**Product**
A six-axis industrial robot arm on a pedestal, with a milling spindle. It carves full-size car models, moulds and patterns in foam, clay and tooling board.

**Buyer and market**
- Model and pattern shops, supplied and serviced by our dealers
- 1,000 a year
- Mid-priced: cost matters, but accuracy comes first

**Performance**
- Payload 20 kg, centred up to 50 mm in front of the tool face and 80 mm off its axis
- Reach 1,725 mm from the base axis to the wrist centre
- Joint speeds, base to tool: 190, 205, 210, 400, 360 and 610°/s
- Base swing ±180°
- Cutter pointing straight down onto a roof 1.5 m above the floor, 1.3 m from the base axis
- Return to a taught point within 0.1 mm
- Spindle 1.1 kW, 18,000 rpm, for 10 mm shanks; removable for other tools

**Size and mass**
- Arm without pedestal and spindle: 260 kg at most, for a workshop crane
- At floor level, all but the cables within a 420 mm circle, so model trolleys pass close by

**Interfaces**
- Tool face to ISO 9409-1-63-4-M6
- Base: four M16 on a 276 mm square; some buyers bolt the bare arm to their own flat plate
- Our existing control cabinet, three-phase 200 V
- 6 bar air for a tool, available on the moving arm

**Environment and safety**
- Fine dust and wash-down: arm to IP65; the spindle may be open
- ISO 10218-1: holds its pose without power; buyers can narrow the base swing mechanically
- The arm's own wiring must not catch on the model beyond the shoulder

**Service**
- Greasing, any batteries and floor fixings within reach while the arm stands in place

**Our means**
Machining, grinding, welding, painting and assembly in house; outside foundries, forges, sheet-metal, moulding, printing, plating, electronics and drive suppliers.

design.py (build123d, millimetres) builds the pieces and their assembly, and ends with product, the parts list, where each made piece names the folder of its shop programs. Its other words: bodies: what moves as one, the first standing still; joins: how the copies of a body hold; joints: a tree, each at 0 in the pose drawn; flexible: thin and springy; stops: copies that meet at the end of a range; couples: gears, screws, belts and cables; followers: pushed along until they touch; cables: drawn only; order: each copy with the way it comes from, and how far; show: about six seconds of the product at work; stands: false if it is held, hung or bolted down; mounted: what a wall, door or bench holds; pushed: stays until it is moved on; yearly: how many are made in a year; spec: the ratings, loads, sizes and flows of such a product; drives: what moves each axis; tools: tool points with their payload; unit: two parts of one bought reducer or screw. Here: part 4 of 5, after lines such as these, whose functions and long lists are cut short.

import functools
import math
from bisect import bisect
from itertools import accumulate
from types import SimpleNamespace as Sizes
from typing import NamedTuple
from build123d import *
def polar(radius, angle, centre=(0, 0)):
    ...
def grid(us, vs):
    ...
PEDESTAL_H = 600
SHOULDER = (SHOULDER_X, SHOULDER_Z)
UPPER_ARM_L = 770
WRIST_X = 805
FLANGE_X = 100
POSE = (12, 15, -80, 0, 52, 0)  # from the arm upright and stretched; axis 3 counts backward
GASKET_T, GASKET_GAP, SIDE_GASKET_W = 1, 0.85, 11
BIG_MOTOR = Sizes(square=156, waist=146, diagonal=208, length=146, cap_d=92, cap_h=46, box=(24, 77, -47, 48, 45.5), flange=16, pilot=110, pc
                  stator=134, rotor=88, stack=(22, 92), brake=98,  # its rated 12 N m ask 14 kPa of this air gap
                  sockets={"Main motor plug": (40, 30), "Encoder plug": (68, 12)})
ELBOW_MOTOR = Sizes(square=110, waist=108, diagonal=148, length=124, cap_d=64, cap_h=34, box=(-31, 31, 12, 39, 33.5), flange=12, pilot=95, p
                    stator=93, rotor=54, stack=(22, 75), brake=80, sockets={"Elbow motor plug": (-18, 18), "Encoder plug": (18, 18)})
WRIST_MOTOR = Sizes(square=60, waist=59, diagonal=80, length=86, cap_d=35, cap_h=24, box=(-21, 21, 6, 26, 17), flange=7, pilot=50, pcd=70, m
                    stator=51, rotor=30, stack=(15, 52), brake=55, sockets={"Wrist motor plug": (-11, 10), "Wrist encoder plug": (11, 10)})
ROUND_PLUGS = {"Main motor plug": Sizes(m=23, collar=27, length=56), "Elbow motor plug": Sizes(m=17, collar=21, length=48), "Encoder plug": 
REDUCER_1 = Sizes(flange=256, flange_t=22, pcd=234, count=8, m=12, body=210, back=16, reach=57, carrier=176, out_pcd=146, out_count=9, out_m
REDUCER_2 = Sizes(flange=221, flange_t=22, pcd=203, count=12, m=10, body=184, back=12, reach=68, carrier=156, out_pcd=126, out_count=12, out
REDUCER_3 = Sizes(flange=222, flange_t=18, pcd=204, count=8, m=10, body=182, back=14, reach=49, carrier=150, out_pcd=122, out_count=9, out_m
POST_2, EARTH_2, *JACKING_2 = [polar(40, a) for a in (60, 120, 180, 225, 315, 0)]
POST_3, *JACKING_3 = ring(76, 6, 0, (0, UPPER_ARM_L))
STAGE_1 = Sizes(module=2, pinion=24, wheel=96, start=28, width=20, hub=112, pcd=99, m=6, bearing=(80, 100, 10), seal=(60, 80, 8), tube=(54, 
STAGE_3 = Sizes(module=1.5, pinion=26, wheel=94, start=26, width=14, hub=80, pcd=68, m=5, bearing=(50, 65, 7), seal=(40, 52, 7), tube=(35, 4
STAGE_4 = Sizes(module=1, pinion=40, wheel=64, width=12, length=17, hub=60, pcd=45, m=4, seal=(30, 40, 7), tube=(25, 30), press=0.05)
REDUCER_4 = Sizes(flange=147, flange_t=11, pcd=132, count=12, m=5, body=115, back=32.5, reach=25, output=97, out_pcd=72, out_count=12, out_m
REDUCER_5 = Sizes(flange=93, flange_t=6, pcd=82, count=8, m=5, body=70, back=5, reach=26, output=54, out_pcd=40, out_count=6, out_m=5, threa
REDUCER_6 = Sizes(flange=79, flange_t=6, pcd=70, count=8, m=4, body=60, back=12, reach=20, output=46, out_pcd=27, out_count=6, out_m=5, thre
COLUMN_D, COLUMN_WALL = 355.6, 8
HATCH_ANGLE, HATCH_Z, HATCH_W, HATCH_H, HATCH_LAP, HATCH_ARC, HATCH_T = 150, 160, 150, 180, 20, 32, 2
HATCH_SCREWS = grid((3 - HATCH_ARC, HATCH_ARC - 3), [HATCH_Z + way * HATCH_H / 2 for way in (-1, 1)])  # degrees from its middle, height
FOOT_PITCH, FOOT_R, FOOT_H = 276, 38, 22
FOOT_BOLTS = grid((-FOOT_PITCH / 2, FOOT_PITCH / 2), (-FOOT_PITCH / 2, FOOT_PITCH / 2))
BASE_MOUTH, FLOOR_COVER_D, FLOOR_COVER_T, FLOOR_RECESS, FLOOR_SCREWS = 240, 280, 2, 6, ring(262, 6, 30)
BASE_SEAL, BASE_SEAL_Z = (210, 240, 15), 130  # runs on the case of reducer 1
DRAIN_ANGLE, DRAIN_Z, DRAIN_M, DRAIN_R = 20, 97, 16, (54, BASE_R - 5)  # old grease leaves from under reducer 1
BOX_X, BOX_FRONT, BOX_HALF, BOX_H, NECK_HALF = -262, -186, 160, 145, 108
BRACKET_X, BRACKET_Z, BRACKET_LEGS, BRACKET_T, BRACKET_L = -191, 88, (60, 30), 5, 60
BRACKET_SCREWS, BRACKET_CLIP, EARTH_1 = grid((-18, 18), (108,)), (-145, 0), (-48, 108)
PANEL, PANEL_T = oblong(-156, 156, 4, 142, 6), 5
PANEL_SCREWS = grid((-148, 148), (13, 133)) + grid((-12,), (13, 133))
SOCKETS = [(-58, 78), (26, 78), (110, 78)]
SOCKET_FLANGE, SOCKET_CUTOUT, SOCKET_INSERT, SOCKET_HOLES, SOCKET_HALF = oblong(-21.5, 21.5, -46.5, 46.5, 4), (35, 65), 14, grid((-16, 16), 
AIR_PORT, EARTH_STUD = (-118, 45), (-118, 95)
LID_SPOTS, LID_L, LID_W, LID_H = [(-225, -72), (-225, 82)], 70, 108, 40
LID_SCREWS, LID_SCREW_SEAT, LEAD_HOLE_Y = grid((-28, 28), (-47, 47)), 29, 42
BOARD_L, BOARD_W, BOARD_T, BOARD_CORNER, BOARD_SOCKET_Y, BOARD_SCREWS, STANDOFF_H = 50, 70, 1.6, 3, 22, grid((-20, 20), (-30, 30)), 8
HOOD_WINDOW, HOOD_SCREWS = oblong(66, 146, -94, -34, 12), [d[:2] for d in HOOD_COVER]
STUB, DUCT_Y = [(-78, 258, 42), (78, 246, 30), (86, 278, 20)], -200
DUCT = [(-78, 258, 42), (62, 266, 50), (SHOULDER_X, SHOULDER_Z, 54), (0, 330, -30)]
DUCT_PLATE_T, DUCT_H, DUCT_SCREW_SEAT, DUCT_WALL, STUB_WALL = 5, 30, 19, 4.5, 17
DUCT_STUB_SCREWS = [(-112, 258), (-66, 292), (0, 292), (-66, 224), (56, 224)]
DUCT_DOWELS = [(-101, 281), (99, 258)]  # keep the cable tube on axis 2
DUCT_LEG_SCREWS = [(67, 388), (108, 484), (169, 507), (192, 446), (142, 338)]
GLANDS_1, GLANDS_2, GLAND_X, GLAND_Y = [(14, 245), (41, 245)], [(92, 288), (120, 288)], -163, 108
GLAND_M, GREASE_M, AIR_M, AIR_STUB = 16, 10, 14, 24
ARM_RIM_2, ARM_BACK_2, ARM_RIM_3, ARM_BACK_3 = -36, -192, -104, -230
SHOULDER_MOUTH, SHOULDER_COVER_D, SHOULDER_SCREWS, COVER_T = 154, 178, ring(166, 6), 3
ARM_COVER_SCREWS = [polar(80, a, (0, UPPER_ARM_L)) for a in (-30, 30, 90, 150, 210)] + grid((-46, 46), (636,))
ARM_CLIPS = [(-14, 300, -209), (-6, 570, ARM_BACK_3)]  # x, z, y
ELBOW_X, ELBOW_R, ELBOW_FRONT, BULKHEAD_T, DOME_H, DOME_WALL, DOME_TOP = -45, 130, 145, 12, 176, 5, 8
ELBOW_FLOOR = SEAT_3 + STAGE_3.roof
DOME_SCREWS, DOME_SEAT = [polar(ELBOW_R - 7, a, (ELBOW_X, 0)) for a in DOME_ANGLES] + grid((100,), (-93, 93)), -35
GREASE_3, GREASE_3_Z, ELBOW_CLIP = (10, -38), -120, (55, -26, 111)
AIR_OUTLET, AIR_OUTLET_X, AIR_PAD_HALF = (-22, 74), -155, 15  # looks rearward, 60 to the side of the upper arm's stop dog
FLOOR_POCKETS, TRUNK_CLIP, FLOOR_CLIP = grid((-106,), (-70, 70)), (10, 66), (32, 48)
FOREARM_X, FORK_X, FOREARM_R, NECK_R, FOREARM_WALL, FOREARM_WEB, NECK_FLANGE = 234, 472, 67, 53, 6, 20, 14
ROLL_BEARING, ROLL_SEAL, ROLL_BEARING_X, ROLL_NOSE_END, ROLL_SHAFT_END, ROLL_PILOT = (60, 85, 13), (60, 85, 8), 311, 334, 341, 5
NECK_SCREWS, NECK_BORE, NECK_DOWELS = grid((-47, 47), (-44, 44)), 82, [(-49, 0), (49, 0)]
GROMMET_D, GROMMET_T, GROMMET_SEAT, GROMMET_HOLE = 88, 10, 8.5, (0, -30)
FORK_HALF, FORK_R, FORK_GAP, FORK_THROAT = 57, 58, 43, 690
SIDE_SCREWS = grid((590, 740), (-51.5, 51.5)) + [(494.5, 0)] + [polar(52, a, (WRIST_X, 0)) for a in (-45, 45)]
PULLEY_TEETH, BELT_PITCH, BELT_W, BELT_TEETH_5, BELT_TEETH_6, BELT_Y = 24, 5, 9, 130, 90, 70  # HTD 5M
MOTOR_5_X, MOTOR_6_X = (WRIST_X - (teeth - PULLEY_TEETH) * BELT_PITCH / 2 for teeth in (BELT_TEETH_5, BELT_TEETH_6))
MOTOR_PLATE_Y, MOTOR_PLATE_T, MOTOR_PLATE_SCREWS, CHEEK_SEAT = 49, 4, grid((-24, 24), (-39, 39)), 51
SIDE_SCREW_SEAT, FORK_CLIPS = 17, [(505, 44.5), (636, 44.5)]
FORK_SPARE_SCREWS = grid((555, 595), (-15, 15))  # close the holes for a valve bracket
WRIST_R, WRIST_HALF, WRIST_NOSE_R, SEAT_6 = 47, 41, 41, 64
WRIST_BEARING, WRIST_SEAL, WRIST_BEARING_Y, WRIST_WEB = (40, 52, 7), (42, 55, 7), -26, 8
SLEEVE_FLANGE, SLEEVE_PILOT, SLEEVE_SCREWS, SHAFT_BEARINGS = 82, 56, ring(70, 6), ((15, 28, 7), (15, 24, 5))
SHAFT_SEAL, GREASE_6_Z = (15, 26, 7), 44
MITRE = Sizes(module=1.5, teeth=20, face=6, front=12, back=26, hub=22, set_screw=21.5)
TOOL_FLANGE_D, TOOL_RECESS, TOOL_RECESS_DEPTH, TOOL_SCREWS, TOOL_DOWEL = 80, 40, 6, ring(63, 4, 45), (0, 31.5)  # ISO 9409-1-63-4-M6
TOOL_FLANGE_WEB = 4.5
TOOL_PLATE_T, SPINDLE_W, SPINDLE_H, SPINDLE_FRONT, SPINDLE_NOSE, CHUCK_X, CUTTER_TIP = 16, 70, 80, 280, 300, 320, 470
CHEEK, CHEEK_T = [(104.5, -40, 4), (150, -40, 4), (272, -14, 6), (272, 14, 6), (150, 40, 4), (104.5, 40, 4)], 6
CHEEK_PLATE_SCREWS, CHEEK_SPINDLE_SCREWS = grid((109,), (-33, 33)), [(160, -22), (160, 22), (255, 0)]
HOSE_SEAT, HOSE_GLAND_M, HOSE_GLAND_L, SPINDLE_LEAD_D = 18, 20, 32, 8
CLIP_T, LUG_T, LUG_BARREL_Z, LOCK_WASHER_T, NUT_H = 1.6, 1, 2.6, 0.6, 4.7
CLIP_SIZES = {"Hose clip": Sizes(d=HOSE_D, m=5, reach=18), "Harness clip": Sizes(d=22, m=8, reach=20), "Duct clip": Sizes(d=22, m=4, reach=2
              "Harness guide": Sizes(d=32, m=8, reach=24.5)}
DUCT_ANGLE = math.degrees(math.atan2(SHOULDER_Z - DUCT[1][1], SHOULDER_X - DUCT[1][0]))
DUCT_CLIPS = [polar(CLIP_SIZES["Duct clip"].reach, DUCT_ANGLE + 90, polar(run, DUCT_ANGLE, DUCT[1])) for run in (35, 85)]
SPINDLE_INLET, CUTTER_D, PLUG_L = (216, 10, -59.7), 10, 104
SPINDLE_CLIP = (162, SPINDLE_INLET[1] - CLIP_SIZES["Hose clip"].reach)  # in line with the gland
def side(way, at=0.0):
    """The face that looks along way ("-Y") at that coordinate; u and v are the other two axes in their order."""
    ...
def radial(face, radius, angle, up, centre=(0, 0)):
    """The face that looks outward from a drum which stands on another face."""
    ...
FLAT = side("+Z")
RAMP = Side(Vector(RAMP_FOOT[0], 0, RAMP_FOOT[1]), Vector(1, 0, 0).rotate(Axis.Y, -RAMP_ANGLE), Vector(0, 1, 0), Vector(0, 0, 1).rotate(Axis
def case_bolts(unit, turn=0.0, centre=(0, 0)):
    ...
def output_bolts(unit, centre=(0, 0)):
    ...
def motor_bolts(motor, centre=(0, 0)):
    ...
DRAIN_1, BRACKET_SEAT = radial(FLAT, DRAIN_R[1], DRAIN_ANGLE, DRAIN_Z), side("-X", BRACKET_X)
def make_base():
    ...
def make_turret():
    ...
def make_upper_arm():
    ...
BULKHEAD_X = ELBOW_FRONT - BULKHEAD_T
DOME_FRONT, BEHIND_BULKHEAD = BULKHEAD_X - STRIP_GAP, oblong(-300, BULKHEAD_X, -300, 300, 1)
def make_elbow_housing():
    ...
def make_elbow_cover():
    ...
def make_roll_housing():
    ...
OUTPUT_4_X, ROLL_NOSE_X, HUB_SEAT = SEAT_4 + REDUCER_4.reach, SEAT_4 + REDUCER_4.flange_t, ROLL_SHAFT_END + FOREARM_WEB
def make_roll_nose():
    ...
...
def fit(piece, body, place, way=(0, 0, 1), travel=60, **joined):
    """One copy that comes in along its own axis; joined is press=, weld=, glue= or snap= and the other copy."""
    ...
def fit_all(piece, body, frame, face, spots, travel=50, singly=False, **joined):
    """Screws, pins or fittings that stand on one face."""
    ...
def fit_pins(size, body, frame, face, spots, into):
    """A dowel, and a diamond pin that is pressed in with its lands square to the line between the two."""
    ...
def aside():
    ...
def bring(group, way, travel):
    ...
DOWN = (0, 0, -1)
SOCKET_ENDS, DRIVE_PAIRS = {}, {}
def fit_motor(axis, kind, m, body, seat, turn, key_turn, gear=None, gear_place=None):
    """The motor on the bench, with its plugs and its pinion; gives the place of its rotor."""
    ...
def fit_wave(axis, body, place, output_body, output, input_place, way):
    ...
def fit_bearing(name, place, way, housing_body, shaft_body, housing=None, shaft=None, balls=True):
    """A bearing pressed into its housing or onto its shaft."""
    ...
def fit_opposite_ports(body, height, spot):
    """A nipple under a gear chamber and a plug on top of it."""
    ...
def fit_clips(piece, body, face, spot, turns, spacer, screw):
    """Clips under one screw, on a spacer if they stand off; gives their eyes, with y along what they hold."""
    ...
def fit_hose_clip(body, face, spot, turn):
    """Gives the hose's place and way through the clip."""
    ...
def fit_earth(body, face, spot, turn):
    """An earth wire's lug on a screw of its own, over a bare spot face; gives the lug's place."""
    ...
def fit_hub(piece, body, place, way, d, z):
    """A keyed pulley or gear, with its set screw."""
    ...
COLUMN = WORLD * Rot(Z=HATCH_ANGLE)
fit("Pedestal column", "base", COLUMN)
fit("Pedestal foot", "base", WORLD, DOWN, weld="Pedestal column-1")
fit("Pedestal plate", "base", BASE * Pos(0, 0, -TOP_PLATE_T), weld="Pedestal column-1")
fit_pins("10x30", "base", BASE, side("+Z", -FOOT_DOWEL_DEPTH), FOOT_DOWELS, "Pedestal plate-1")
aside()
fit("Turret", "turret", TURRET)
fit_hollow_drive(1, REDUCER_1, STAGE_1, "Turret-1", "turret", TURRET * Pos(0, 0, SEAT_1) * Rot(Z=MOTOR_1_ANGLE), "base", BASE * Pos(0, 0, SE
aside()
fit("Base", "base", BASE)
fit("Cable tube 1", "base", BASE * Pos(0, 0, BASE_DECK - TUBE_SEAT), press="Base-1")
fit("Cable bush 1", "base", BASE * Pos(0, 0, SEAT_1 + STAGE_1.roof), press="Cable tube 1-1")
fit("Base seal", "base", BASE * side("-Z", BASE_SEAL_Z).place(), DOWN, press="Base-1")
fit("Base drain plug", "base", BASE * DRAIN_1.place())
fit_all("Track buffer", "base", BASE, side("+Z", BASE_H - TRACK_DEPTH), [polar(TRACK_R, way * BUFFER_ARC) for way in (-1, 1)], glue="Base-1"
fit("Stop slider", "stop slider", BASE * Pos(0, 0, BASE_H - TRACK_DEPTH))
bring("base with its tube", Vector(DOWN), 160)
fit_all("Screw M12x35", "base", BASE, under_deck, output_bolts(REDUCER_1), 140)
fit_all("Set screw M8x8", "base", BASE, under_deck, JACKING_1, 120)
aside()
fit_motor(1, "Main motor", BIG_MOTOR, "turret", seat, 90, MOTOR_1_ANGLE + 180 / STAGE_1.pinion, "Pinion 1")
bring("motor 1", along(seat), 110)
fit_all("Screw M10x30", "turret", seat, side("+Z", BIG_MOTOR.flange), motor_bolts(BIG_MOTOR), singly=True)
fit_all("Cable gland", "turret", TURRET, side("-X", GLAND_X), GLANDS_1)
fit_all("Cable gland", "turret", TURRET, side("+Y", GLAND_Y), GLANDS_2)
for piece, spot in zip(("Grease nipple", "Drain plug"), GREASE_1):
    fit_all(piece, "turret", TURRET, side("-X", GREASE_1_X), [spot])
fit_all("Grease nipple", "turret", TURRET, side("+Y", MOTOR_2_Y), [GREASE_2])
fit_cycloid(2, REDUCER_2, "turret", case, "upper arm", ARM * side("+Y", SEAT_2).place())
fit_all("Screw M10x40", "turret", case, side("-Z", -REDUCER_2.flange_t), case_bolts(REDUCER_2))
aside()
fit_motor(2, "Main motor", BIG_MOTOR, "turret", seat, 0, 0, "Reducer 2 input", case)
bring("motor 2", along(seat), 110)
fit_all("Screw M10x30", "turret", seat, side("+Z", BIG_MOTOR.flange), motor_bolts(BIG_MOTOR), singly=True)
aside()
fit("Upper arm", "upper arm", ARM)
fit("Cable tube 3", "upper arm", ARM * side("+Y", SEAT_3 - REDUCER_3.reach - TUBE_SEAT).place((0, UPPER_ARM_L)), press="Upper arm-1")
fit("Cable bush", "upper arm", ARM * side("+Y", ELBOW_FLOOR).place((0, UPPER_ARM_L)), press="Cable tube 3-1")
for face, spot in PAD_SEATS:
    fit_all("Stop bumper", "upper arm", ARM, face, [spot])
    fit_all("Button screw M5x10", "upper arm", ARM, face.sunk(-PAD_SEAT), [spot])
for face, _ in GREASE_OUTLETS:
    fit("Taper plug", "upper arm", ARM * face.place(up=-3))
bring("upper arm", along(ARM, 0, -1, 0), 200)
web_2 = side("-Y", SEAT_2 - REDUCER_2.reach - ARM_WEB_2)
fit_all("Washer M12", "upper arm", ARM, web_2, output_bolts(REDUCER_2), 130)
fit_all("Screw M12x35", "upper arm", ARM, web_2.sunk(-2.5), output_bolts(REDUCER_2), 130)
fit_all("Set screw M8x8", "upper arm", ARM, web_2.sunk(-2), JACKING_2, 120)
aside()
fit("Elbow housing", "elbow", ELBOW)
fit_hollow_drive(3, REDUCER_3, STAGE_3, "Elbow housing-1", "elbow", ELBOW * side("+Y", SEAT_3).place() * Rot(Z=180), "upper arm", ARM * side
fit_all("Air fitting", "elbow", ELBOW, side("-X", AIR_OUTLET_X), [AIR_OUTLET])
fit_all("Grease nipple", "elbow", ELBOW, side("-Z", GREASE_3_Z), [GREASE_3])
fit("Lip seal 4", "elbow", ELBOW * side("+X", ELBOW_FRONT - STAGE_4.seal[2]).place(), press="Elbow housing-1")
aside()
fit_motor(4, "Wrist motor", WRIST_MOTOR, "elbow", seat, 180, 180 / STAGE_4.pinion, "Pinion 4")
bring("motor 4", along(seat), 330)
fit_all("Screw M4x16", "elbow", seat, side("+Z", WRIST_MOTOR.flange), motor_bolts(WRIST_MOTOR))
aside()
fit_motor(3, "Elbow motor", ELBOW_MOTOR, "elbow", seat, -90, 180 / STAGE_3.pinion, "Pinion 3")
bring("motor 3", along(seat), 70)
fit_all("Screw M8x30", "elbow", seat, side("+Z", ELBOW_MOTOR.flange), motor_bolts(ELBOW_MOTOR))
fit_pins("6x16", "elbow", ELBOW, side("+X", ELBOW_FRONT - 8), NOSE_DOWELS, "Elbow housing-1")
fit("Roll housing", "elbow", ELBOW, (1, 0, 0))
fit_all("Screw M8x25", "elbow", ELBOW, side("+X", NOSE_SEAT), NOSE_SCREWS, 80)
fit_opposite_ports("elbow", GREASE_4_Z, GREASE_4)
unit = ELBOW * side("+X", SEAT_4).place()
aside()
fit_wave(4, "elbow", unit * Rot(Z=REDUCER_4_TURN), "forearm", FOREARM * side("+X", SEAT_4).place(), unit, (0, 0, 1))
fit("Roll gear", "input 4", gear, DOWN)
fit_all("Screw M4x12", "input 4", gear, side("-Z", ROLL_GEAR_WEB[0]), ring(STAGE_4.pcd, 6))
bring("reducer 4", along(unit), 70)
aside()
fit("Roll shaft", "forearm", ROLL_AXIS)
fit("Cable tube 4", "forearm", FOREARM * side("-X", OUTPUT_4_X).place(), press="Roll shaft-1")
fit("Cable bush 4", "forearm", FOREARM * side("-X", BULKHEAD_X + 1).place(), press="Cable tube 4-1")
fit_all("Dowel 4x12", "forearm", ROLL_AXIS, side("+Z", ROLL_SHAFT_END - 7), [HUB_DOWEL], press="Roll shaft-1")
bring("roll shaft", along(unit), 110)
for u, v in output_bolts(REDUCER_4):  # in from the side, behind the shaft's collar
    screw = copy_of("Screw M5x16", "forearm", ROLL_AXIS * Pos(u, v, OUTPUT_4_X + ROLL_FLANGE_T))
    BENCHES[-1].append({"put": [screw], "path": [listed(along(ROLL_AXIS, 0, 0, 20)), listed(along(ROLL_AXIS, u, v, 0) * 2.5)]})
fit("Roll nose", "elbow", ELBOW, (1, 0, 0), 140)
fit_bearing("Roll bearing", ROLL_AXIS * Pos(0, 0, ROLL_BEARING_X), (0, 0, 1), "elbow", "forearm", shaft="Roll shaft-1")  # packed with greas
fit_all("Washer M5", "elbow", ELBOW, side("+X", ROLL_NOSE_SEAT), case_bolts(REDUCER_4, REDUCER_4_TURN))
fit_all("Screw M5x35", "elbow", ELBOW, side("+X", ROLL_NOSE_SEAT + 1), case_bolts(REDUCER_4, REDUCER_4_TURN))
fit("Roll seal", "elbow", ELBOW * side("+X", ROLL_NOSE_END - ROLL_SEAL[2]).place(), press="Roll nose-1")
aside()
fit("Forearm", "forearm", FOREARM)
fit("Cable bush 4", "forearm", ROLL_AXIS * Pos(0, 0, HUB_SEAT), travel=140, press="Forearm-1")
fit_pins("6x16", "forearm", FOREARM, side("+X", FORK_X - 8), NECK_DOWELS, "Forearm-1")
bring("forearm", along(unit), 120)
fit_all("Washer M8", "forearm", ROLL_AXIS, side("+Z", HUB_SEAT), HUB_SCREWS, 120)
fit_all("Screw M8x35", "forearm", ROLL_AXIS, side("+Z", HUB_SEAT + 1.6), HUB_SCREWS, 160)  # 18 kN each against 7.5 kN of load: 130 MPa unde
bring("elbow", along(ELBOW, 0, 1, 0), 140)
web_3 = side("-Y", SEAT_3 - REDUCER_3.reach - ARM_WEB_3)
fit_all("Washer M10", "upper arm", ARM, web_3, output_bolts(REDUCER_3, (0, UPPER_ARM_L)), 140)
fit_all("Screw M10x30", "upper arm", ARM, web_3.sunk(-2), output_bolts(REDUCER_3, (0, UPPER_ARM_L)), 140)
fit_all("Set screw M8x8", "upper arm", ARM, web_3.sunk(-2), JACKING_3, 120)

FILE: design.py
fit("Wrist grommet", "forearm", FOREARM * side("+X", FORK_X - GROMMET_SEAT).place())  # the wrist cables come with it, their tails drawn back through axis 4

# Axes 5 and 6: the fork on the bench
LEFT, RIGHT = (FOREARM * side(way).place((WRIST_X, 0)) for way in ("+Y", "-Y"))
aside()
fit("Fork", "forearm", FOREARM)
put([copy_of("Wrist body", "wrist", WRIST)], along(FOREARM, 1, 0, 0), 130)
unit = FOREARM * side("-Y", FORK_HALF).place((WRIST_X, 0))
fit_wave(5, "forearm", unit, "wrist", WRIST * side("-Y", FORK_HALF).place(), unit, DOWN)
fit_all("Screw M5x14", "forearm", unit, side("-Z"), case_bolts(REDUCER_5))
fit_all("Screw M5x16", "wrist", WRIST, side("-Y", OUTPUT_5_Y - WRIST_WEB), output_bolts(REDUCER_5), 110)
fit_bearing("Wrist bearing", WRIST * side("-Y", WRIST_BEARING_Y).place(), (0, 0, 1), "wrist", "forearm", "Wrist body-1")
fit("Lip seal 5", "wrist", WRIST * side("+Y", -WRIST_HALF).place(), DOWN, press="Wrist body-1")
fit_opposite_ports("wrist", GREASE_6_Z, (0, 0))
fit_hub("Pulley", "input 5", LEFT * Pos(0, 0, BELT_Y), (0, 0, 1), REDUCER_5.end, 0)
aside()
fit("Support sleeve", "forearm", RIGHT)
aside()  # each bearing is pressed on from its own end, up to the collar
fit("Bevel shaft", "bevel shaft", RIGHT)
for name, z, way in (("Pulley bearing", PULLEY_BEARING_Y, (0, 0, 1)), ("Bevel bearing", SLEEVE_TIP, DOWN)):
    fit_bearing(name, RIGHT * Pos(0, 0, z), way, "forearm", "bevel shaft", shaft="Bevel shaft-1", balls=False)
bring("bevel shaft with its bearings", along(RIGHT, *DOWN), 70)
JOINS.append(["Bevel bearing outer ring-1", "Support sleeve-1", "glue"])  # retaining compound; the gear's thrust holds this ring on its shoulder, and the other one floats
fit("Lip seal 6", "forearm", RIGHT * side("-Z", SLEEVE_END).place(), DOWN, press="Support sleeve-1")
fit("Key 3x10", "bevel shaft", RIGHT * Pos(0, 0, MITRE_KEY_Z), (1, 0, 0))
fit_hub("Mitre gear", "bevel shaft", RIGHT, DOWN, REDUCER_6.end, MITRE.set_screw)
fit("Key 5x10", "bevel shaft", RIGHT * Pos(0, 0, BELT_Y), (1, 0, 0))
fit_hub("Pulley", "bevel shaft", RIGHT * Pos(0, 0, BELT_Y), (0, 0, 1), WRIST_MOTOR.shaft, 0)
bring("bevel cartridge", along(RIGHT), 70)
fit_all("Screw M5x14", "forearm", RIGHT, side("+Z", FORK_HALF), SLEEVE_SCREWS)
unit = WRIST * side("+X", SEAT_6).place()
meshed = Rot(Z=180 / MITRE.teeth - POSE[4])
aside()
fit_wave(6, "wrist", unit, "tool", TOOL * side("+X", SEAT_6).place(), unit * meshed, (0, 0, 1))
fit_hub("Mitre gear", "input 6", WRIST * side("+X").place() * meshed, DOWN, REDUCER_6.end, MITRE.set_screw)
bring("reducer 6", along(unit), 70)
fit_all("Screw M4x14", "wrist", unit, side("+Z", REDUCER_6.flange_t), case_bolts(REDUCER_6))
TOOL_AXIS = TOOL * side("+X").place()
aside()  # the flange lies on the press's table for its dowel, which spares the bearing of reducer 6
fit("Tool flange", "tool", TOOL_AXIS)
fit_all("Dowel 6x16", "tool", TOOL_AXIS, side("+Z", FLANGE_X - 8), [TOOL_DOWEL], press="Tool flange-1")
bring("tool flange", along(TOOL_AXIS), 60)
fit_all("Screw M5x14", "tool", TOOL_AXIS, side("+Z", OUTPUT_6_X + TOOL_FLANGE_WEB), output_bolts(REDUCER_6))
for axis, way, inward, x, turn in ((5, "+Y", "-Y", MOTOR_5_X, -90), (6, "-Y", "+Y", MOTOR_6_X, 90)):
    seat, mount = FOREARM * side(inward).place((x, 0), -MOTOR_PLATE_Y), FOREARM * side(way).place((x, 0), MOTOR_PLATE_Y)
    aside()
    fit_motor(axis, "Wrist motor", WRIST_MOTOR, "forearm", seat, turn, 0)
    fit("Motor plate", "forearm", mount)
    fit_all("Screw M4x12", "forearm", seat, side("+Z", WRIST_MOTOR.flange), motor_bolts(WRIST_MOTOR))
    fit_hub("Pulley", f"motor {axis}", mount * Pos(0, 0, BELT_Y - MOTOR_PLATE_Y), (0, 0, 1), WRIST_MOTOR.shaft, 0)
    bring(f"motor {axis}", along(mount), 130)
    fit_all("Screw M4x12", "forearm", mount, side("+Z", MOTOR_PLATE_T), MOTOR_PLATE_SCREWS)
    BENCHES[-1].append({"put": [copy_of(f"Belt {axis}", "forearm", mount * Pos(0, 0, BELT_Y - MOTOR_PLATE_Y))], "in_place": "wound"})
bring("fork", along(FOREARM, 1, 0, 0), 40)
fit_all("Screw M8x25", "forearm", FOREARM, side("-X", FORK_X - NECK_FLANGE), NECK_SCREWS, 35, singly=True)

# The harness is laid from the wrist down to the base, and each clip is shut round it before the cover goes on
ELBOW_EYE, = fit_clips("Elbow clip", "elbow", side("+Y", ELBOW_FLOOR), FLOOR_CLIP, [0], 5, 16)
DOME_EYE, = fit_clips("Harness clip", "elbow", side("+Y", ELBOW_FLOOR), TRUNK_CLIP, [-90], 5, 16)
ARM_EYE, = fit_clips("Harness clip", "upper arm", web_3, POST_3, [0], 30, 40)
ARM_LUG = fit_earth("upper arm", web_2, EARTH_2, -90)
SHOULDER_EYE, = fit_clips("Harness guide", "upper arm", web_2, POST_2, [180], 15, 25)
for way in ("+Y", "-Y"):
    cheek = FOREARM * side(way).place(up=FORK_HALF)
    fit("Side gasket", "forearm", cheek)
    fit("Side cover", "forearm", cheek * Pos(0, 0, GASKET_GAP))
    fit_all("Screw M4x25", "forearm", cheek, side("+Z", GASKET_GAP + SIDE_SCREW_SEAT), SIDE_SCREWS)
fit_all("Button screw M5x10", "forearm", FOREARM, side("+Z", FORK_R), FORK_SPARE_SCREWS)
dome = ELBOW * Pos(0, GASKET_GAP, 0)
fit("Elbow gasket", "elbow", ELBOW * side("-Y", GASKET_T).place(), DOWN, 170)
aside()
fit("Elbow cover", "elbow", dome)
fit("Vent membrane", "elbow", dome * side("-Y", DOME_H - DOME_TOP).place(), travel=190, glue="Elbow cover-1")
fit("Elbow strip", "elbow", dome * side("+X", DOME_FRONT).place(), glue="Elbow cover-1")
bring("elbow cover", along(ELBOW, 0, 1, 0), 170)
fit_all("Screw M5x45", "elbow", ELBOW, side("-Y", DOME_SEAT), DOME_SCREWS, 55, singly=True)
cheek = ARM * side("-Y", ARM_BACK_3).place()
fit("Arm gasket", "upper arm", cheek)
fit("Arm cover", "upper arm", cheek * Pos(0, 0, GASKET_GAP))
fit_all("Button screw M5x12", "upper arm", cheek, side("+Z", GASKET_GAP + COVER_T), ARM_COVER_SCREWS)
outside = ARM_BACK_2 - GASKET_GAP - COVER_T
fit("Shoulder gasket", "upper arm", ARM * side("-Y", ARM_BACK_2).place())
aside()
fit("Shoulder cover", "upper arm", ARM * side("+Y", outside).place())
fit("Lip seal 3", "upper arm", ARM * side("+Y", outside + COVER_T).place(), press="Shoulder cover-1")
bring("shoulder cover", along(ARM, 0, -1, 0), 60)
fit_all("Button screw M5x12", "upper arm", ARM, side("-Y", outside), SHOULDER_SCREWS)
back, duct = TURRET * side("-Y", DUCT_Y - GASKET_GAP).place(), side("-Y", DUCT_Y - GASKET_GAP - DUCT_PLATE_T)
fit_pins("6x16", "turret", TURRET, side("-Y", DUCT_Y + 10), DUCT_DOWELS, "Turret-1")
fit("Stub gasket", "turret", TURRET * side("-Y", DUCT_Y).place())
aside()
fit("Duct plate", "turret", back)
fit("Cable tube 2", "turret", back * side("-Z").place(SHOULDER), press="Duct plate-1")
fit("Cable bush", "turret", TURRET * duct.place(SHOULDER), press="Cable tube 2-1")
bring("duct plate", along(back), 60)
for spot in DUCT_CLIPS:
    fit_clips("Duct clip", "turret", duct, spot, [DUCT_ANGLE - 90], 0, 6)
fit("Duct gasket", "turret", TURRET * duct.place())
fit("Duct cover", "turret", TURRET * duct.place(up=GASKET_GAP))
fit_all("Screw M5x35", "turret", TURRET, duct.sunk(-GASKET_GAP - DUCT_SCREW_SEAT), DUCT_STUB_SCREWS)
fit_all("Screw M5x25", "turret", TURRET, duct.sunk(-GASKET_GAP - DUCT_SCREW_SEAT), DUCT_LEG_SCREWS)
fit("Hood gasket", "turret", TURRET * RAMP.place(), travel=20)
fit("Hood cover", "turret", TURRET * RAMP.place(up=GASKET_GAP), travel=20)
fit_all("Button screw M6x12", "turret", TURRET, RAMP.sunk(-GASKET_GAP - COVER_T), HOOD_SCREWS)

# Harness bracket, connector plate, encoder batteries and floor
BASE_LUG = fit_earth("base", BRACKET_SEAT, EARTH_1, 90)
aside()
fit("Harness bracket", "base", BASE)
TRUNK_EYE, TURRET_EYE = fit_clips("Harness clip", "base", side("-Z", BRACKET_Z), BRACKET_CLIP, (90, -90), 0, 10)
bring("harness bracket", along(BASE, -1, 0, 0), 150)
fit_all("Screw M6x16", "base", BASE, BRACKET_SEAT.sunk(-BRACKET_T), BRACKET_SCREWS, 100)
panel = BASE * side("+X", BOX_X - GASKET_GAP - PANEL_T).place()
fit("Connector gasket", "base", BASE * side("+X", BOX_X - GASKET_T).place(), DOWN)
aside()
fit("Connector plate", "base", panel)
fit_all("Button screw M5x20", "base", panel, side("-Z"), [EARTH_STUD])
STUD_LUGS = [panel * Pos(*EARTH_STUD, PANEL_T + LOCK_WASHER_T + k * (LOCK_WASHER_T + LUG_T + NUT_H)) * Rot(Z=-90 * k) for k in range(2)]
for lug in STUD_LUGS:  # the incoming earth lies lowest, under a nut of its own
    fit("Lock washer M5", "base", lug * Pos(0, 0, -LOCK_WASHER_T))
    fit("Ring lug M5", "base", lug)
    fit("Nut M5", "base", lug * Pos(0, 0, LUG_T))
bring("connector plate", along(panel, *DOWN), 40)
fit_all("Button screw M5x12", "base", panel, side("-Z"), PANEL_SCREWS)
fit_all("Air fitting", "base", panel, side("-Z"), [AIR_PORT])
for k, spot in enumerate(SOCKETS, 1):
    fit("Socket gasket", "base", panel * side("-Z").place(spot))
    put([copy_of(piece, "base", panel * side("-Z", -GASKET_GAP).place(spot)) for piece in (f"Base socket {k}", f"Base plug {k}")], along(panel, *DOWN), 40)
fit_all("Screw M4x10", "base", panel, side("-Z", -GASKET_GAP - 4), SOCKET_SCREWS)
for spot in LID_SPOTS:
    lid = BASE * Pos(*spot, BOX_H)
    fit("Lead grommet", "base", lid * Pos(0, LEAD_HOLE_Y), travel=20, press="Base-1")
    fit_all("Standoff", "base", lid, FLAT, BOARD_SCREWS, 15)
    fit("Battery board", "base", lid * Pos(0, 0, STANDOFF_H), travel=15)
    fit_all("Screw M3x6", "base", lid, side("+Z", STANDOFF_H + BOARD_T), BOARD_SCREWS, 15)
    fit("Lid gasket", "base", lid, travel=35)
    fit("Battery lid", "base", lid * Pos(0, 0, GASKET_GAP), travel=35)
    fit_all("Screw M4x35", "base", lid, side("+Z", GASKET_GAP + LID_SCREW_SEAT), LID_SCREWS)
floor = BASE * side("-Z", FLOOR_RECESS).place()
fit("Floor gasket", "base", floor)
fit("Floor cover", "base", floor * Pos(0, 0, GASKET_GAP))
fit_all("Button screw M5x10", "base", floor, side("+Z", GASKET_GAP + FLOOR_COVER_T), FLOOR_SCREWS)

# On site
bring("arm", along(BASE), 60)
fit_all("Washer M16", "base", BASE, side("+Z", FOOT_H), FOOT_BOLTS, 10, singly=True)
fit_all("Screw M16x45", "base", BASE, side("+Z", FOOT_H + 3), FOOT_BOLTS, singly=True)
fit("Pedestal hatch", "base", COLUMN, (1, 0, 0))
for angle, z in HATCH_SCREWS:
    fit("Button screw M6x12", "base", COLUMN * radial(FLAT, COLUMN_D / 2 + HATCH_T, angle, z).place())

# Spindle and the clips of its hose
fit("Centring ring", "tool", TOOL_AXIS * Pos(0, 0, FLANGE_X - TOOL_RECESS_DEPTH))
fit("Tool plate", "tool", TOOL_AXIS * Pos(0, 0, FLANGE_X))
fit_all("Screw M6x20", "tool", TOOL_AXIS, side("+Z", FLANGE_X + TOOL_PLATE_T - 7), TOOL_SCREWS)
put([copy_of("Spindle body", "tool", TOOL), copy_of("Spindle rotor", "spindle", TOOL_AXIS)], along(TOOL_AXIS), 40)
for way in ("+Y", "-Y"):
    cheek = TOOL * side(way).place(up=SPINDLE_W / 2)
    fit("Spindle cheek", "tool", cheek)
    fit_all("Button screw M6x16", "tool", cheek, side("+Z", CHEEK_T), CHEEK_PLATE_SCREWS + CHEEK_SPINDLE_SCREWS)
fit("Cutter", "spindle", TOOL_AXIS, press="Spindle rotor-1")  # a collet that the nut draws shut grips it
fit_all("Hose gland", "tool", TOOL, SPINDLE_BOX, [SPINDLE_INLET[1:]], 20)
CLIPS = [*(fit_hose_clip("upper arm", side("-Y", y), (x, z), 0) for x, z, y in ARM_CLIPS), fit_hose_clip("elbow", side("+Z", ELBOW_CLIP[2]), ELBOW_CLIP[:2], -100),
         *(fit_hose_clip("forearm", side("+Z", FORK_R), spot, -90) for spot in FORK_CLIPS)]

TOOL_CLIP = fit_hose_clip("tool", SPINDLE_BELLY, SPINDLE_CLIP, -90)


# ---- Cables ----
def on(body, *points):
    return [(body, at(FRAMES[body], *p)) for p in points]


def cable(d, finish, bends):
    """A cable along straight runs; a sharp corner is rounded to well over three diameters, and gentle ones flow into each other."""
    runs = [b[1] - a[1] for a, b in zip(bends, bends[1:])]
    halves = [0, *(math.radians(a.get_angle(b)) / 2 for a, b in zip(runs, runs[1:])), 0]
    least = [3.7 * d * math.tan(half) for half in halves]
    spare = [run.length - a - b for run, a, b in zip(runs, least, least[1:])]
    through = [(*bends[0], runs[0].normalized())]
    for k, (body, corner) in enumerate(bends[1:-1], 1):
        before, after, half = runs[k - 1].normalized(), runs[k].normalized(), halves[k]
        sharp = half > math.pi / 6
        back = least[k] + (0 if sharp else min(spare[k - 1], spare[k], 56) / 2)
        start = [(body, corner - before * back, before)] if (corner - through[-1][1]).length > back + 2 else []
        crown = [(body, corner + (after - before).normalized() * back * math.tan(half / 2), (before + after).normalized())] if sharp else []
        through += [*start, *crown, (body, corner + after * back, after)]
    return {"d": d, "finish": finish, "through": [[body, listed(point), listed(way)] for body, point, way in [*through, (*bends[-1], runs[-1].normalized())]]}


def lane(bends, offset):
    """The corners of one cable that lies beside the middle of a bundle."""
    ways = [(b[1] - a[1]).normalized() for a, b in zip(bends, bends[1:])]
    out = [(bends[0][0], bends[0][1] + Vector(*offset))]
    for (body, corner), before, after in zip(bends[1:], ways, ways[1:] + ways[-1:]):
        mitre = before + after
        out.append((body, out[-1][1] + before * ((corner - out[-1][1]).dot(mitre) / before.dot(mitre))))
    return out


def hanging(d, finish, points):
    """A free cable through points; where no way is given it follows its neighbours."""
    points = [[p[0], listed(p[1]), *p[2:]] for p in points]
    for before, p, after in zip(points, points[1:], points[2:]):
        if len(p) == 2:
            p.append(listed(((Vector(p[1]) - Vector(before[1])).normalized() + (Vector(after[1]) - Vector(p[1])).normalized()).normalized()))
    return {"d": d, "finish": finish, "through": points}


def within(body, place):
    return (FRAMES[body].inverse() * place).position


def through_eye(body, eye, way):
    """Both ends of a clip's eye."""
    return [(body, at(eye, 0, way * y, 0)) for y in (-8, 8)]


def base_loop(eye, way, radius, y):
    """From a clip on the bracket once round the inside of the base, and in under itself to axis 1."""
    start, angles = within("base", eye), range(225, 496, 30)
    turn = [(*polar(radius, a), max(start.Z - 8 * k, LOOP_1_Z)) for k, a in enumerate(angles, 1)]
    return [*through_eye("base", eye, way), *on("base", (28 - radius, start.Y, start.Z), *turn, (28 - radius, y, LOOP_1_Z), (0, y, LOOP_1_Z))]


def barrel_loop():
    """From the clip at the top of the upper arm three quarters round its barrel, and in to axis 3."""
    start, axis = within("upper arm", ARM_EYE), (0, UPPER_ARM_L)
    turn = [polar(start.X / math.cos(math.radians(27)), angle, axis) for angle in range(27, 300, 54)]
    return on("upper arm", (0, start.Y, 480), (start.X, start.Y, UPPER_ARM_L - 50), *[(x, start.Y - 5.5 * k, z) for k, (x, z) in enumerate(turn)], (0, start.Y + 14, UPPER_ARM_L))


def forearm_coil():
    """From axis 4 out into a coil, and on to the hole in the grommet."""
    first, last = COIL_LEAD[-1][0], len(COIL_LEAD) + COIL_EIGHTHS
    steps = [*COIL_LEAD, *[(first + COIL_PITCH * k / 8, COIL_LEAD[-1][1]) for k in range(1, COIL_EIGHTHS + 1)]]
    return on("forearm", *[(x, *polar(r, 45 * (k - last - 0.5) - 90)) for k, (x, r) in enumerate(steps)], (steps[-1][0] + 5, *GROMMET_HOLE), (FORK_X + 16, *GROMMET_HOLE))


# The harness is of torsion cable, rated 360 degrees a metre each way. Every line is held on both sides of each axis, with a loop of slack between that winds up and unwinds.
# Were it all twist: axis 1 has 1120 mm, 160 degrees a metre; axis 2, where the trunk only slides in its guide, 960 mm and 160; axis 3 750 mm and 220; axis 4 1000 mm and 270.
# The cables lie loose side by side, and a nylon bush lines each mouth that turns against them
LOOP_1_R, LOOP_1_Z, ARCH_X, ARCH_Y = (139, 112), 30, -36, 95
COIL_LEAD, COIL_PITCH, COIL_EIGHTHS = [(HUB_SEAT + 6, 0), (HUB_SEAT + 22, 12), (HUB_SEAT + 35, 23), (HUB_SEAT + 43, 32), (HUB_SEAT + 47, 37)], 13, 21  # x and radius; the coil is set by heat
DUCT_MIDDLE = DUCT_Y - GASKET_GAP - DUCT_PLATE_T - clip_eye(CLIP_SIZES["Duct clip"])[1]
LOW_Y, DOME_HOLD, WRIST_HOLD = within("upper arm", SHOULDER_EYE).Y, within("elbow", DOME_EYE), within("elbow", ELBOW_EYE)
UP_TO_SHOULDER = [*base_loop(TRUNK_EYE, -1, LOOP_1_R[0], -14), *on("turret", (-3, -14, 260), (-20, DUCT_MIDDLE, 260), *[(x, DUCT_MIDDLE, z) for x, z in (DUCT[1][:2], polar(4, DUCT_ANGLE, SHOULDER))])]
TRUNK = [*UP_TO_SHOULDER, *on("upper arm", (0, LOW_Y, 0), (0, LOW_Y, 200)), *barrel_loop(),
         *on("elbow", (0, ARCH_Y, 0), (ARCH_X, ARCH_Y, DOME_HOLD.Z), (ARCH_X, DOME_HOLD.Y, DOME_HOLD.Z), tuple(DOME_HOLD))]
LANES, LANE_R, AIR_LANE, EARTH_LANE = {3: (0, 22.5), 4: (337.5, 292.5), 5: (247.5, 202.5), 6: (112.5, 157.5)}, 7.4, 67.5, 135  # round the power cable of motor 3, in the elbow's clip
TURRET_BUNDLE = [*base_loop(TURRET_EYE, 1, LOOP_1_R[1], 14), *on("turret", (3, 14, 252))]
WRIST_BUNDLE = [*on("elbow", tuple(WRIST_HOLD), (WRIST_HOLD.X, 0, 0), (BULKHEAD_X, 0, 0)), *forearm_coil(), *on("forearm", (FORK_X + 36, 0, -42), (560, 0, -42))]
SOCKET_BACK = BOX_X - 2 * GASKET_GAP - PANEL_T + SOCKET_INSERT
PINS = [(1, 1), (1, 4), (0, 1), (0, 5), (0, 4), (0, 3)], [(2, k) for k in (1, 4, 2, 5, 3, 0)]  # socket and place in it, by motor: power, encoder


def trunk_lane(radius, angle):
    return lane(TRUNK[::-1], along(ELBOW, 0, *polar(radius, angle)))[::-1]


def into_elbow(radius, angle, x):
    """Along the trunk and out of its last clip."""
    *run, (body, end) = trunk_lane(radius, angle)
    return [*run, (body, end + along(ELBOW, x - DOME_HOLD.X, 0, 0))]


def from_socket(number, pin, run):
    """Out of the back of a base socket and across the box to the bracket."""
    (y, z), (u, v) = SOCKETS[number], grid((-7, 7), (-14, 0, 14))[pin]
    return [*on("base", (SOCKET_BACK, y + u, z + v), (BOX_X + 34, y + u, z + v)), *to_bracket(run)]


def to_bracket(run):
    return [("base", run[0][1] - along(BASE, 20, 0, 0)), *run]


def into_motor(axis, which, body, lead):
    end = SOCKET_ENDS[axis][which]
    return [(body, at(end, 0, 0, lead)), (body, end.position)]


def into_lug(body, lug, m):
    return [(body, at(lug, m + x, 0, LUG_BARREL_Z)) for x in (22, 5)]


def motor_cables(which, finish, sizes):
    """Power and brake (0) or encoder (1) cables of all six motors."""
    (y1, z1), (x2, z2) = GLANDS_1[which], GLANDS_2[which]
    riser = lambda way: lane(TURRET_BUNDLE[::-1], along(TURRET, *((0, 5, 0), (6.4, 0, 0))[which]) * way)[::-1]
    held = lambda axis, x: into_elbow(LANE_R * ((axis, which) != (3, 0)), LANES[axis][which], x)
    wrist = lambda axis, x: [*held(axis, WRIST_HOLD.X + x), *lane(WRIST_BUNDLE, along(ELBOW, x, (2.7, -2.7)[which], 0))[1:-1]]
    plug_3, plug_4, plug_5, plug_6 = (within(body, SOCKET_ENDS[axis][which]) for axis, body in ((3, "elbow"), (4, "elbow"), (5, "forearm"), (6, "forearm")))
    under = lambda plug, way: on("forearm", (plug.X + 21 * way, -way * (3 + 8 * which), 6 * which - 45), (plug.X + 21 * way, plug.Y, plug.Z), tuple(plug))
    runs = [[*riser(-1), *on("turret", (-70, y1, z1), (-224, y1, z1), (-212, 120 + 22 * which, 330)), *into_motor(1, which, "turret", 42 - 10 * which)],
            [*riser(1), *on("turret", (x2, 24, z2), (x2, 190 + 20 * which, z2)), *into_motor(2, which, "turret", 26)],
            [*held(3, 54 - 10 * which), *on("elbow", (56 - 12 * which, 100, 72)), *into_motor(3, which, "elbow", 36 - plug_3.X - 10 * which)],
            [*held(4, 40), *into_motor(4, which, "elbow", 20)],
            [*wrist(5, -2.7), *under(plug_5, 1)],
            [*wrist(6, 2.7), *under(plug_6, -1)]]
    return [cable(d, finish, from_socket(*pin, run)) for d, pin, run in zip(sizes, PINS[which], runs)]


def earth_wires():
    """Socket to stud, stud to base, and socket to the upper arm, which carries no motor."""
    (y, z), turn = SOCKETS[0], within("base", STUD_LUGS[0] * Pos(27, 0, 0))
    *run, (body, corner) = trunk_lane(9.7, EARTH_LANE)[:len(UP_TO_SHOULDER)]
    inward = along(ARM, 0, within("upper arm", ARM_LUG).Y - LUG_BARREL_Z - within("upper arm", Pos(corner)).Y, 0)
    runs = [[*on("base", (SOCKET_BACK, y - 13, z + 19), (BOX_X + 30, y - 13, z + 19), (BOX_X + 30, turn.Y, turn.Z)), *into_lug("base", STUD_LUGS[0], 5)],
            [*into_lug("base", STUD_LUGS[1], 5)[::-1], *on("base", (-215, -90, 28)), *into_lug("base", BASE_LUG, 8)],
            from_socket(0, 0, [*run, (body, corner), ("upper arm", corner + inward), *into_lug("upper arm", ARM_LUG, 8)])]
    return [cable(2.5, "green plastic", bends) for bends in runs]


def air_line():
    inlet, outlet, well = BOX_X - GASKET_GAP - PANEL_T + AIR_STUB - 6, AIR_OUTLET_X + AIR_STUB - 6, FLOOR_POCKETS[1][0]
    return cable(6, "blue plastic", [*on("base", (inlet, *AIR_PORT), (BOX_X + 40, *AIR_PORT)), *to_bracket(into_elbow(LANE_R, AIR_LANE, 40)),
                                     *on("elbow", (38, 56, 102), (ARCH_X - 10, 56, 108), (well, 50, AIR_OUTLET[1]), (well, *AIR_OUTLET), (outlet, *AIR_OUTLET))])


def battery_lead(x, y, height):
    top = BOX_H + STANDOFF_H + BOARD_T
    return cable(2.5, "red plastic", on("base", (x, y + BOARD_SOCKET_Y, top), (x, y + BOARD_SOCKET_Y, top + 20), (x, y + LEAD_HOLE_Y, top + 20), (x, y + LEAD_HOLE_Y, 118), (x, SOCKETS[2][0], height), (SOCKET_BACK, SOCKETS[2][0], height)))


def floor_cable(k):
    (y, z), x, (u, v) = SOCKETS[k], BOX_X - 2 * GASKET_GAP - PANEL_T - PLUG_L, polar(10.5, 120 * k - 120)
    return hanging(16, "dark grey rubber", [["base", at(BASE, x, y, z), [-1, 0, 0]], ["base", at(BASE, x - 52, 0.8 * y + 12, z - 56), [0, (60 - y) / 200, -1]],
                                            *on("base", (u - 358, v + 70, -110), (u - 272, v + 50, -330)), ["base", at(BASE, u - 200, v + 30, 10 - PEDESTAL_H), [0.25, 0, -1]]])


def spindle_hose(d, finish, end):
    """The run of the spindle's lead, and of the hose that guards it, to so far into the gland."""
    floor = 10 - PEDESTAL_H
    return hanging(d, finish, [
        ["base", at(BASE, -190, -20, floor), [0, 0, 1]], *on("base", (-205, -30, -440), (-255, -45, -400), (-290, -70, -480), (-250, -130, floor + 10), (-140, -200, floor + 5), (-10, -215, -455), (100, -245, -155), (95, -262, 40)),
        *on("turret", (130, -268, 250), (235, -268, 400)), *on("upper arm", (30, -262, 110)), *CLIPS[:2], *on("upper arm", (-15, -252, 645), (-95, -250, 704), (-152, -205, 735)),
        *on("elbow", (-166, -100, 10), (-140, -79, 77), (-66, -62, 132)), CLIPS[2], *on("elbow", (152, -95, 62)),
        *on("forearm", (212, -120, -60), (314, -125, -114), (400, -110, -60), (404, -62, 44), (435, -8, 82)), *CLIPS[3:], *on("forearm", (777, 40, 134), (920, 85, 152), (915, 150, 80)),
        *on("wrist", (55, 150, 25), (78, 72, -45)), TOOL_CLIP, ["tool", at(TOOL * Pos(end - HOSE_GLAND_L, 0, 0), *SPINDLE_INLET), TOOL_CLIP[2]]])


def copies(name, piece):
    return [place * piece for place in PLACES[name]]


if __name__ == "__main__":
    assembly = Compound(children=[
        *copies("Pedestal column", make_pedestal_column()),  # Pedestal column
        *copies("Pedestal foot", make_pedestal_foot()),  # Pedestal foot
        *copies("Pedestal plate", make_pedestal_plate()),  # Pedestal plate
        *copies("Pedestal hatch", make_pedestal_hatch()),  # Pedestal hatch
        *copies("Dowel 10x30", make_dowel(10, 30)),  # Dowel 10x30
        *copies("Diamond pin 10x30", make_diamond_pin(10, 14, 30)),  # Diamond pin 10x30
        *copies("Turret", make_turret()),  # Turret
        *copies("Lip seal 1", make_lip_seal(STAGE_1.seal)),  # Lip seal 1
        *copies("Reducer 1 case", make_cycloid_case(REDUCER_1)),  # Reducer 1 case
        *copies("Reducer 1 O-ring", make_o_ring(REDUCER_1)),  # Reducer 1 O-ring
        *copies("Reducer 1 main bearing", make_cycloid_bearing(REDUCER_1)),  # Reducer 1 main bearing
        *copies("Reducer 1 carrier", make_cycloid_carrier(REDUCER_1)),  # Reducer 1 carrier
        *copies("Reducer 1 disc", make_cycloid_disc(REDUCER_1)),  # Reducer 1 disc
        *copies("Reducer 1 crankshaft", make_cycloid_crank(REDUCER_1)),  # Reducer 1 crankshaft
        *copies("Reducer 1 input", make_cycloid_input(REDUCER_1, STAGE_1)),  # Reducer 1 input
        *copies("Centre gear 1", make_centre_gear_1()),  # Centre gear 1
        *copies("Screw M6x20", make_cap_screw(6, 20)),  # Screw M6x20
        *copies("Gear bearing 1 outer ring", make_thin_ring(STAGE_1.bearing, outer=True)),  # Gear bearing 1 outer ring
        *copies("Gear bearing 1 inner ring", make_thin_ring(STAGE_1.bearing, outer=False)),  # Gear bearing 1 inner ring
        *copies("Gear bearing 1 balls", make_thin_balls(STAGE_1.bearing, 33)),  # Gear bearing 1 balls
        *copies("Screw M12x40", make_cap_screw(12, 40)),  # Screw M12x40
        *copies("Base", make_base()),  # Base
        *copies("Cable tube 1", make_cable_tube_1()),  # Cable tube 1
        *copies("Cable bush 1", make_cable_bush(STAGE_1)),  # Cable bush 1
        *copies("Base seal", make_lip_seal(BASE_SEAL)),  # Base seal
        *copies("Base drain plug", make_drain_plug(DRAIN_M, 12, 21)),  # Base drain plug
        *copies("Track buffer", make_track_buffer()),  # Track buffer
        *copies("Stop slider", make_stop_slider()),  # Stop slider
        *copies("Screw M12x35", make_cap_screw(12, 35)),  # Screw M12x35
        *copies("Set screw M8x8", make_set_screw(8, 8)),  # Set screw M8x8
        *copies("Harness bracket", make_harness_bracket()),  # Harness bracket
        *copies("Screw M6x16", make_cap_screw(6, 16)),  # Screw M6x16
        *copies("Harness clip", make_p_clip(CLIP_SIZES["Harness clip"])),  # Harness clip
        *copies("Screw M8x35", make_cap_screw(8, 35)),  # Screw M8x35
        *copies("Spacer M8x5", make_washer(8.4, 16, 5)),  # Spacer M8x5
        *copies("Ring lug M8", make_ring_lug(8)),  # Ring lug M8
        *copies("Screw M8x16", make_cap_screw(8, 16)),  # Screw M8x16
        *copies("Floor gasket", make_floor_gasket()),  # Floor gasket
        *copies("Floor cover", make_floor_cover()),  # Floor cover
        *copies("Button screw M5x10", make_button_screw(5, 10)),  # Button screw M5x10
        *copies("Washer M16", make_washer(17, 30, 3)),  # Washer M16
        *copies("Screw M16x45", make_cap_screw(16, 45)),  # Screw M16x45
        *copies("Main motor frame", make_motor_frame(BIG_MOTOR)),  # Main motor frame
        *copies("Main motor stator", make_motor_stator(BIG_MOTOR)),  # Main motor stator
        *copies("Main motor brake", make_motor_brake(BIG_MOTOR)),  # Main motor brake
        *copies("Main motor encoder", make_motor_encoder(BIG_MOTOR)),  # Main motor encoder
        *copies("Main motor bearing", make_motor_bearing(BIG_MOTOR)),  # Main motor bearing
        *copies("Main motor rotor", make_motor_rotor(BIG_MOTOR)),  # Main motor rotor
        *copies("Main motor plug", make_round_plug(ROUND_PLUGS["Main motor plug"])),  # Main motor plug
        *copies("Encoder plug", make_round_plug(ROUND_PLUGS["Encoder plug"])),  # Encoder plug
        *copies("Pinion 1", make_pinion_1()),  # Pinion 1
        *copies("End washer M8", make_washer(9, 28, 3)),  # End washer M8
        *copies("Screw M10x30", make_cap_screw(10, 30)),  # Screw M10x30
        *copies("Cable gland", make_cable_gland()),  # Cable gland
        *copies("Grease nipple", make_grease_nipple()),  # Grease nipple
        *copies("Drain plug", make_drain_plug(GREASE_M, 8, 14)),  # Drain plug
        *copies("Reducer 2 case", make_cycloid_case(REDUCER_2)),  # Reducer 2 case
        *copies("Reducer 2 O-ring", make_o_ring(REDUCER_2)),  # Reducer 2 O-ring
        *copies("Reducer 2 main bearing", make_cycloid_bearing(REDUCER_2)),  # Reducer 2 main bearing
        *copies("Reducer 2 carrier", make_cycloid_carrier(REDUCER_2)),  # Reducer 2 carrier
        *copies("Reducer 2 disc", make_cycloid_disc(REDUCER_2)),  # Reducer 2 disc
        *copies("Reducer 2 crankshaft", make_cycloid_crank(REDUCER_2)),  # Reducer 2 crankshaft
        *copies("Reducer 2 input", make_cycloid_input(REDUCER_2)),  # Reducer 2 input
        *copies("Screw M10x40", make_cap_screw(10, 40)),  # Screw M10x40
        *copies("Stop bumper", make_stop_bumper()),  # Stop bumper
        *copies("Upper arm", make_upper_arm()),  # Upper arm
        *copies("Taper plug", make_set_screw(GREASE_M, 8)),  # Taper plug
        *copies("Cable tube 3", make_cable_tube_3()),  # Cable tube 3
        *copies("Washer M12", make_washer(13, 24, 2.5)),  # Washer M12
        *copies("Spacer M8x15", make_washer(8.4, 16, 15)),  # Spacer M8x15
        *copies("Harness guide", make_p_clip(CLIP_SIZES["Harness guide"])),  # Harness guide
        *copies("Screw M8x30", make_cap_screw(8, 30)),  # Screw M8x30
        *copies("Elbow housing", make_elbow_housing()),  # Elbow housing
        *copies("Lip seal 3", make_lip_seal(STAGE_3.seal)),  # Lip seal 3
        *copies("Reducer 3 case", make_cycloid_case(REDUCER_3)),  # Reducer 3 case
        *copies("Reducer 3 O-ring", make_o_ring(REDUCER_3)),  # Reducer 3 O-ring
        *copies("Reducer 3 main bearing", make_cycloid_bearing(REDUCER_3)),  # Reducer 3 main bearing
        *copies("Reducer 3 carrier", make_cycloid_carrier(REDUCER_3)),  # Reducer 3 carrier
        *copies("Reducer 3 disc", make_cycloid_disc(REDUCER_3)),  # Reducer 3 disc
        *copies("Reducer 3 crankshaft", make_cycloid_crank(REDUCER_3)),  # Reducer 3 crankshaft
        *copies("Reducer 3 input", make_cycloid_input(REDUCER_3, STAGE_3)),  # Reducer 3 input

        *copies("Centre gear 3", make_centre_gear_3()),  # Centre gear 3
        *copies("Screw M5x16", make_cap_screw(5, 16)),  # Screw M5x16
        *copies("Gear bearing 3 outer ring", make_thin_ring(STAGE_3.bearing, outer=True)),  # Gear bearing 3 outer ring
        *copies("Gear bearing 3 inner ring", make_thin_ring(STAGE_3.bearing, outer=False)),  # Gear bearing 3 inner ring
        *copies("Gear bearing 3 balls", make_thin_balls(STAGE_3.bearing, 28)),  # Gear bearing 3 balls
        *copies("Screw M10x35", make_cap_screw(10, 35)),  # Screw M10x35
        *copies("Air fitting", make_air_fitting()),  # Air fitting
        *copies("Elbow clip", make_p_clip(CLIP_SIZES["Elbow clip"])),  # Elbow clip
        *copies("Screw M8x10", make_cap_screw(8, 10)),  # Screw M8x10
        *copies("Lip seal 4", make_lip_seal(STAGE_4.seal)),  # Lip seal 4
        *copies("Wrist motor frame", make_motor_frame(WRIST_MOTOR)),  # Wrist motor frame
        *copies("Wrist motor stator", make_motor_stator(WRIST_MOTOR)),  # Wrist motor stator
        *copies("Wrist motor brake", make_motor_brake(WRIST_MOTOR)),  # Wrist motor brake
        *copies("Wrist motor encoder", make_motor_encoder(WRIST_MOTOR)),  # Wrist motor encoder
        *copies("Wrist motor bearing", make_motor_bearing(WRIST_MOTOR)),  # Wrist motor bearing
        *copies("Wrist motor rotor", make_motor_rotor(WRIST_MOTOR)),  # Wrist motor rotor
        *copies("Wrist motor plug", make_latched_plug("Wrist motor plug")),  # Wrist motor plug
        *copies("Wrist encoder plug", make_latched_plug("Wrist encoder plug")),  # Wrist encoder plug
        *copies("Pinion 4", make_pinion_4()),  # Pinion 4
        *copies("End washer M4", make_washer(4.3, 20, 1.25)),  # End washer M4
        *copies("Screw M4x10", make_cap_screw(4, 10)),  # Screw M4x10
        *copies("Screw M4x16", make_cap_screw(4, 16)),  # Screw M4x16
        *copies("Elbow motor frame", make_motor_frame(ELBOW_MOTOR)),  # Elbow motor frame
        *copies("Elbow motor stator", make_motor_stator(ELBOW_MOTOR)),  # Elbow motor stator
        *copies("Elbow motor brake", make_motor_brake(ELBOW_MOTOR)),  # Elbow motor brake
        *copies("Elbow motor encoder", make_motor_encoder(ELBOW_MOTOR)),  # Elbow motor encoder
        *copies("Elbow motor bearing", make_motor_bearing(ELBOW_MOTOR)),  # Elbow motor bearing
        *copies("Elbow motor rotor", make_motor_rotor(ELBOW_MOTOR)),  # Elbow motor rotor
        *copies("Elbow motor plug", make_round_plug(ROUND_PLUGS["Elbow motor plug"])),  # Elbow motor plug
        *copies("Pinion 3", make_pinion_3()),  # Pinion 3
        *copies("End washer M5", make_washer(5.3, 25, 1.5)),  # End washer M5
        *copies("Screw M5x10", make_cap_screw(5, 10)),  # Screw M5x10
        *copies("Dowel 6x16", make_dowel(6, 16)),  # Dowel 6x16
        *copies("Diamond pin 6x16", make_diamond_pin(6, 8, 16)),  # Diamond pin 6x16
        *copies("Roll housing", make_roll_housing()),  # Roll housing
        *copies("Screw M8x25", make_cap_screw(8, 25)),  # Screw M8x25
        *copies("Reducer 4 housing", make_wave_housing(REDUCER_4)),  # Reducer 4 housing
        *copies("Reducer 4 roller bearing", make_wave_bearing(REDUCER_4)),  # Reducer 4 roller bearing
        *copies("Reducer 4 flexspline", make_wave_output(REDUCER_4)),  # Reducer 4 flexspline
        *copies("Reducer 4 wave generator", make_wave_input(REDUCER_4)),  # Reducer 4 wave generator
        *copies("Roll gear", make_roll_gear()),  # Roll gear
        *copies("Roll shaft", make_roll_shaft()),  # Roll shaft
        *copies("Dowel 4x12", make_dowel(4, 12)),  # Dowel 4x12
        *copies("Roll nose", make_roll_nose()),  # Roll nose
        *copies("Roll bearing outer ring", make_thin_ring(ROLL_BEARING, outer=True)),  # Roll bearing outer ring
        *copies("Roll bearing inner ring", make_thin_ring(ROLL_BEARING, outer=False)),  # Roll bearing inner ring
        *copies("Roll bearing balls", make_thin_balls(ROLL_BEARING, 20)),  # Roll bearing balls
        *copies("Washer M5", make_washer(5.3, 10, 1)),  # Washer M5
        *copies("Roll seal", make_lip_seal(ROLL_SEAL)),  # Roll seal
        *copies("Forearm", make_forearm()),  # Forearm
        *copies("Washer M8", make_washer(8.4, 16, 1.6)),  # Washer M8
        *copies("Cable tube 4", make_cable_tube_4()),  # Cable tube 4
        *copies("Cable bush 4", make_cable_bush(STAGE_4)),  # Cable bush 4
        *copies("Washer M10", make_washer(10.5, 20, 2)),  # Washer M10
        *copies("Screw M5x20", make_cap_screw(5, 20)),  # Screw M5x20
        *copies("Spacer M8x30", make_washer(8.4, 16, 30)),  # Spacer M8x30
        *copies("Screw M8x40", make_cap_screw(8, 40)),  # Screw M8x40
        *copies("Wrist grommet", make_wrist_grommet()),  # Wrist grommet
        *copies("Fork", make_fork()),  # Fork
        *copies("Wrist body", make_wrist_body()),  # Wrist body
        *copies("Reducer 5 housing", make_wave_housing(REDUCER_5)),  # Reducer 5 housing
        *copies("Reducer 5 roller bearing", make_wave_bearing(REDUCER_5)),  # Reducer 5 roller bearing
        *copies("Reducer 5 flexspline", make_wave_output(REDUCER_5)),  # Reducer 5 flexspline
        *copies("Reducer 5 wave generator", make_wave_input(REDUCER_5)),  # Reducer 5 wave generator
        *copies("Screw M5x14", make_cap_screw(5, 14)),  # Screw M5x14
        *copies("Wrist bearing outer ring", make_thin_ring(WRIST_BEARING, outer=True)),  # Wrist bearing outer ring
        *copies("Wrist bearing inner ring", make_thin_ring(WRIST_BEARING, outer=False)),  # Wrist bearing inner ring
        *copies("Wrist bearing balls", make_thin_balls(WRIST_BEARING, 28)),  # Wrist bearing balls
        *copies("Lip seal 5", make_lip_seal(WRIST_SEAL)),  # Lip seal 5
        *copies("Pulley", make_pulley()),  # Pulley
        *copies("Set screw M4x6", make_set_screw(4, 6)),  # Set screw M4x6
        *copies("Support sleeve", make_support_sleeve()),  # Support sleeve
        *copies("Pulley bearing outer ring", make_bearing_ring(SHAFT_BEARINGS[1], outer=True)),  # Pulley bearing outer ring
        *copies("Pulley bearing inner ring", make_bearing_ring(SHAFT_BEARINGS[1], outer=False)),  # Pulley bearing inner ring
        *copies("Bevel bearing outer ring", make_bearing_ring(SHAFT_BEARINGS[0], outer=True)),  # Bevel bearing outer ring
        *copies("Bevel bearing inner ring", make_bearing_ring(SHAFT_BEARINGS[0], outer=False)),  # Bevel bearing inner ring
        *copies("Bevel shaft", make_bevel_shaft()),  # Bevel shaft
        *copies("Lip seal 6", make_lip_seal(SHAFT_SEAL)),  # Lip seal 6
        *copies("Key 3x10", make_key(10)),  # Key 3x10
        *copies("Mitre gear", make_mitre_gear()),  # Mitre gear
        *copies("Key 5x10", make_key(14)),  # Key 5x10
        *copies("Reducer 6 housing", make_wave_housing(REDUCER_6)),  # Reducer 6 housing
        *copies("Reducer 6 roller bearing", make_wave_bearing(REDUCER_6)),  # Reducer 6 roller bearing
        *copies("Reducer 6 flexspline", make_wave_output(REDUCER_6)),  # Reducer 6 flexspline
        *copies("Reducer 6 wave generator", make_wave_input(REDUCER_6)),  # Reducer 6 wave generator
        *copies("Screw M4x14", make_cap_screw(4, 14)),  # Screw M4x14
        *copies("Tool flange", make_tool_flange()),  # Tool flange
        *copies("Motor plate", make_motor_plate()),  # Motor plate
        *copies("Screw M4x12", make_cap_screw(4, 12)),  # Screw M4x12
        *copies("Belt 5", make_belt(BELT_TEETH_5)),  # Belt 5
        *copies("Belt 6", make_belt(BELT_TEETH_6)),  # Belt 6
        *copies("Side gasket", make_side_gasket()),  # Side gasket
        *copies("Side cover", make_side_cover()),  # Side cover
        *copies("Screw M4x25", make_cap_screw(4, 25)),  # Screw M4x25
        *copies("Elbow gasket", make_elbow_gasket()),  # Elbow gasket
        *copies("Elbow cover", make_elbow_cover()),  # Elbow cover
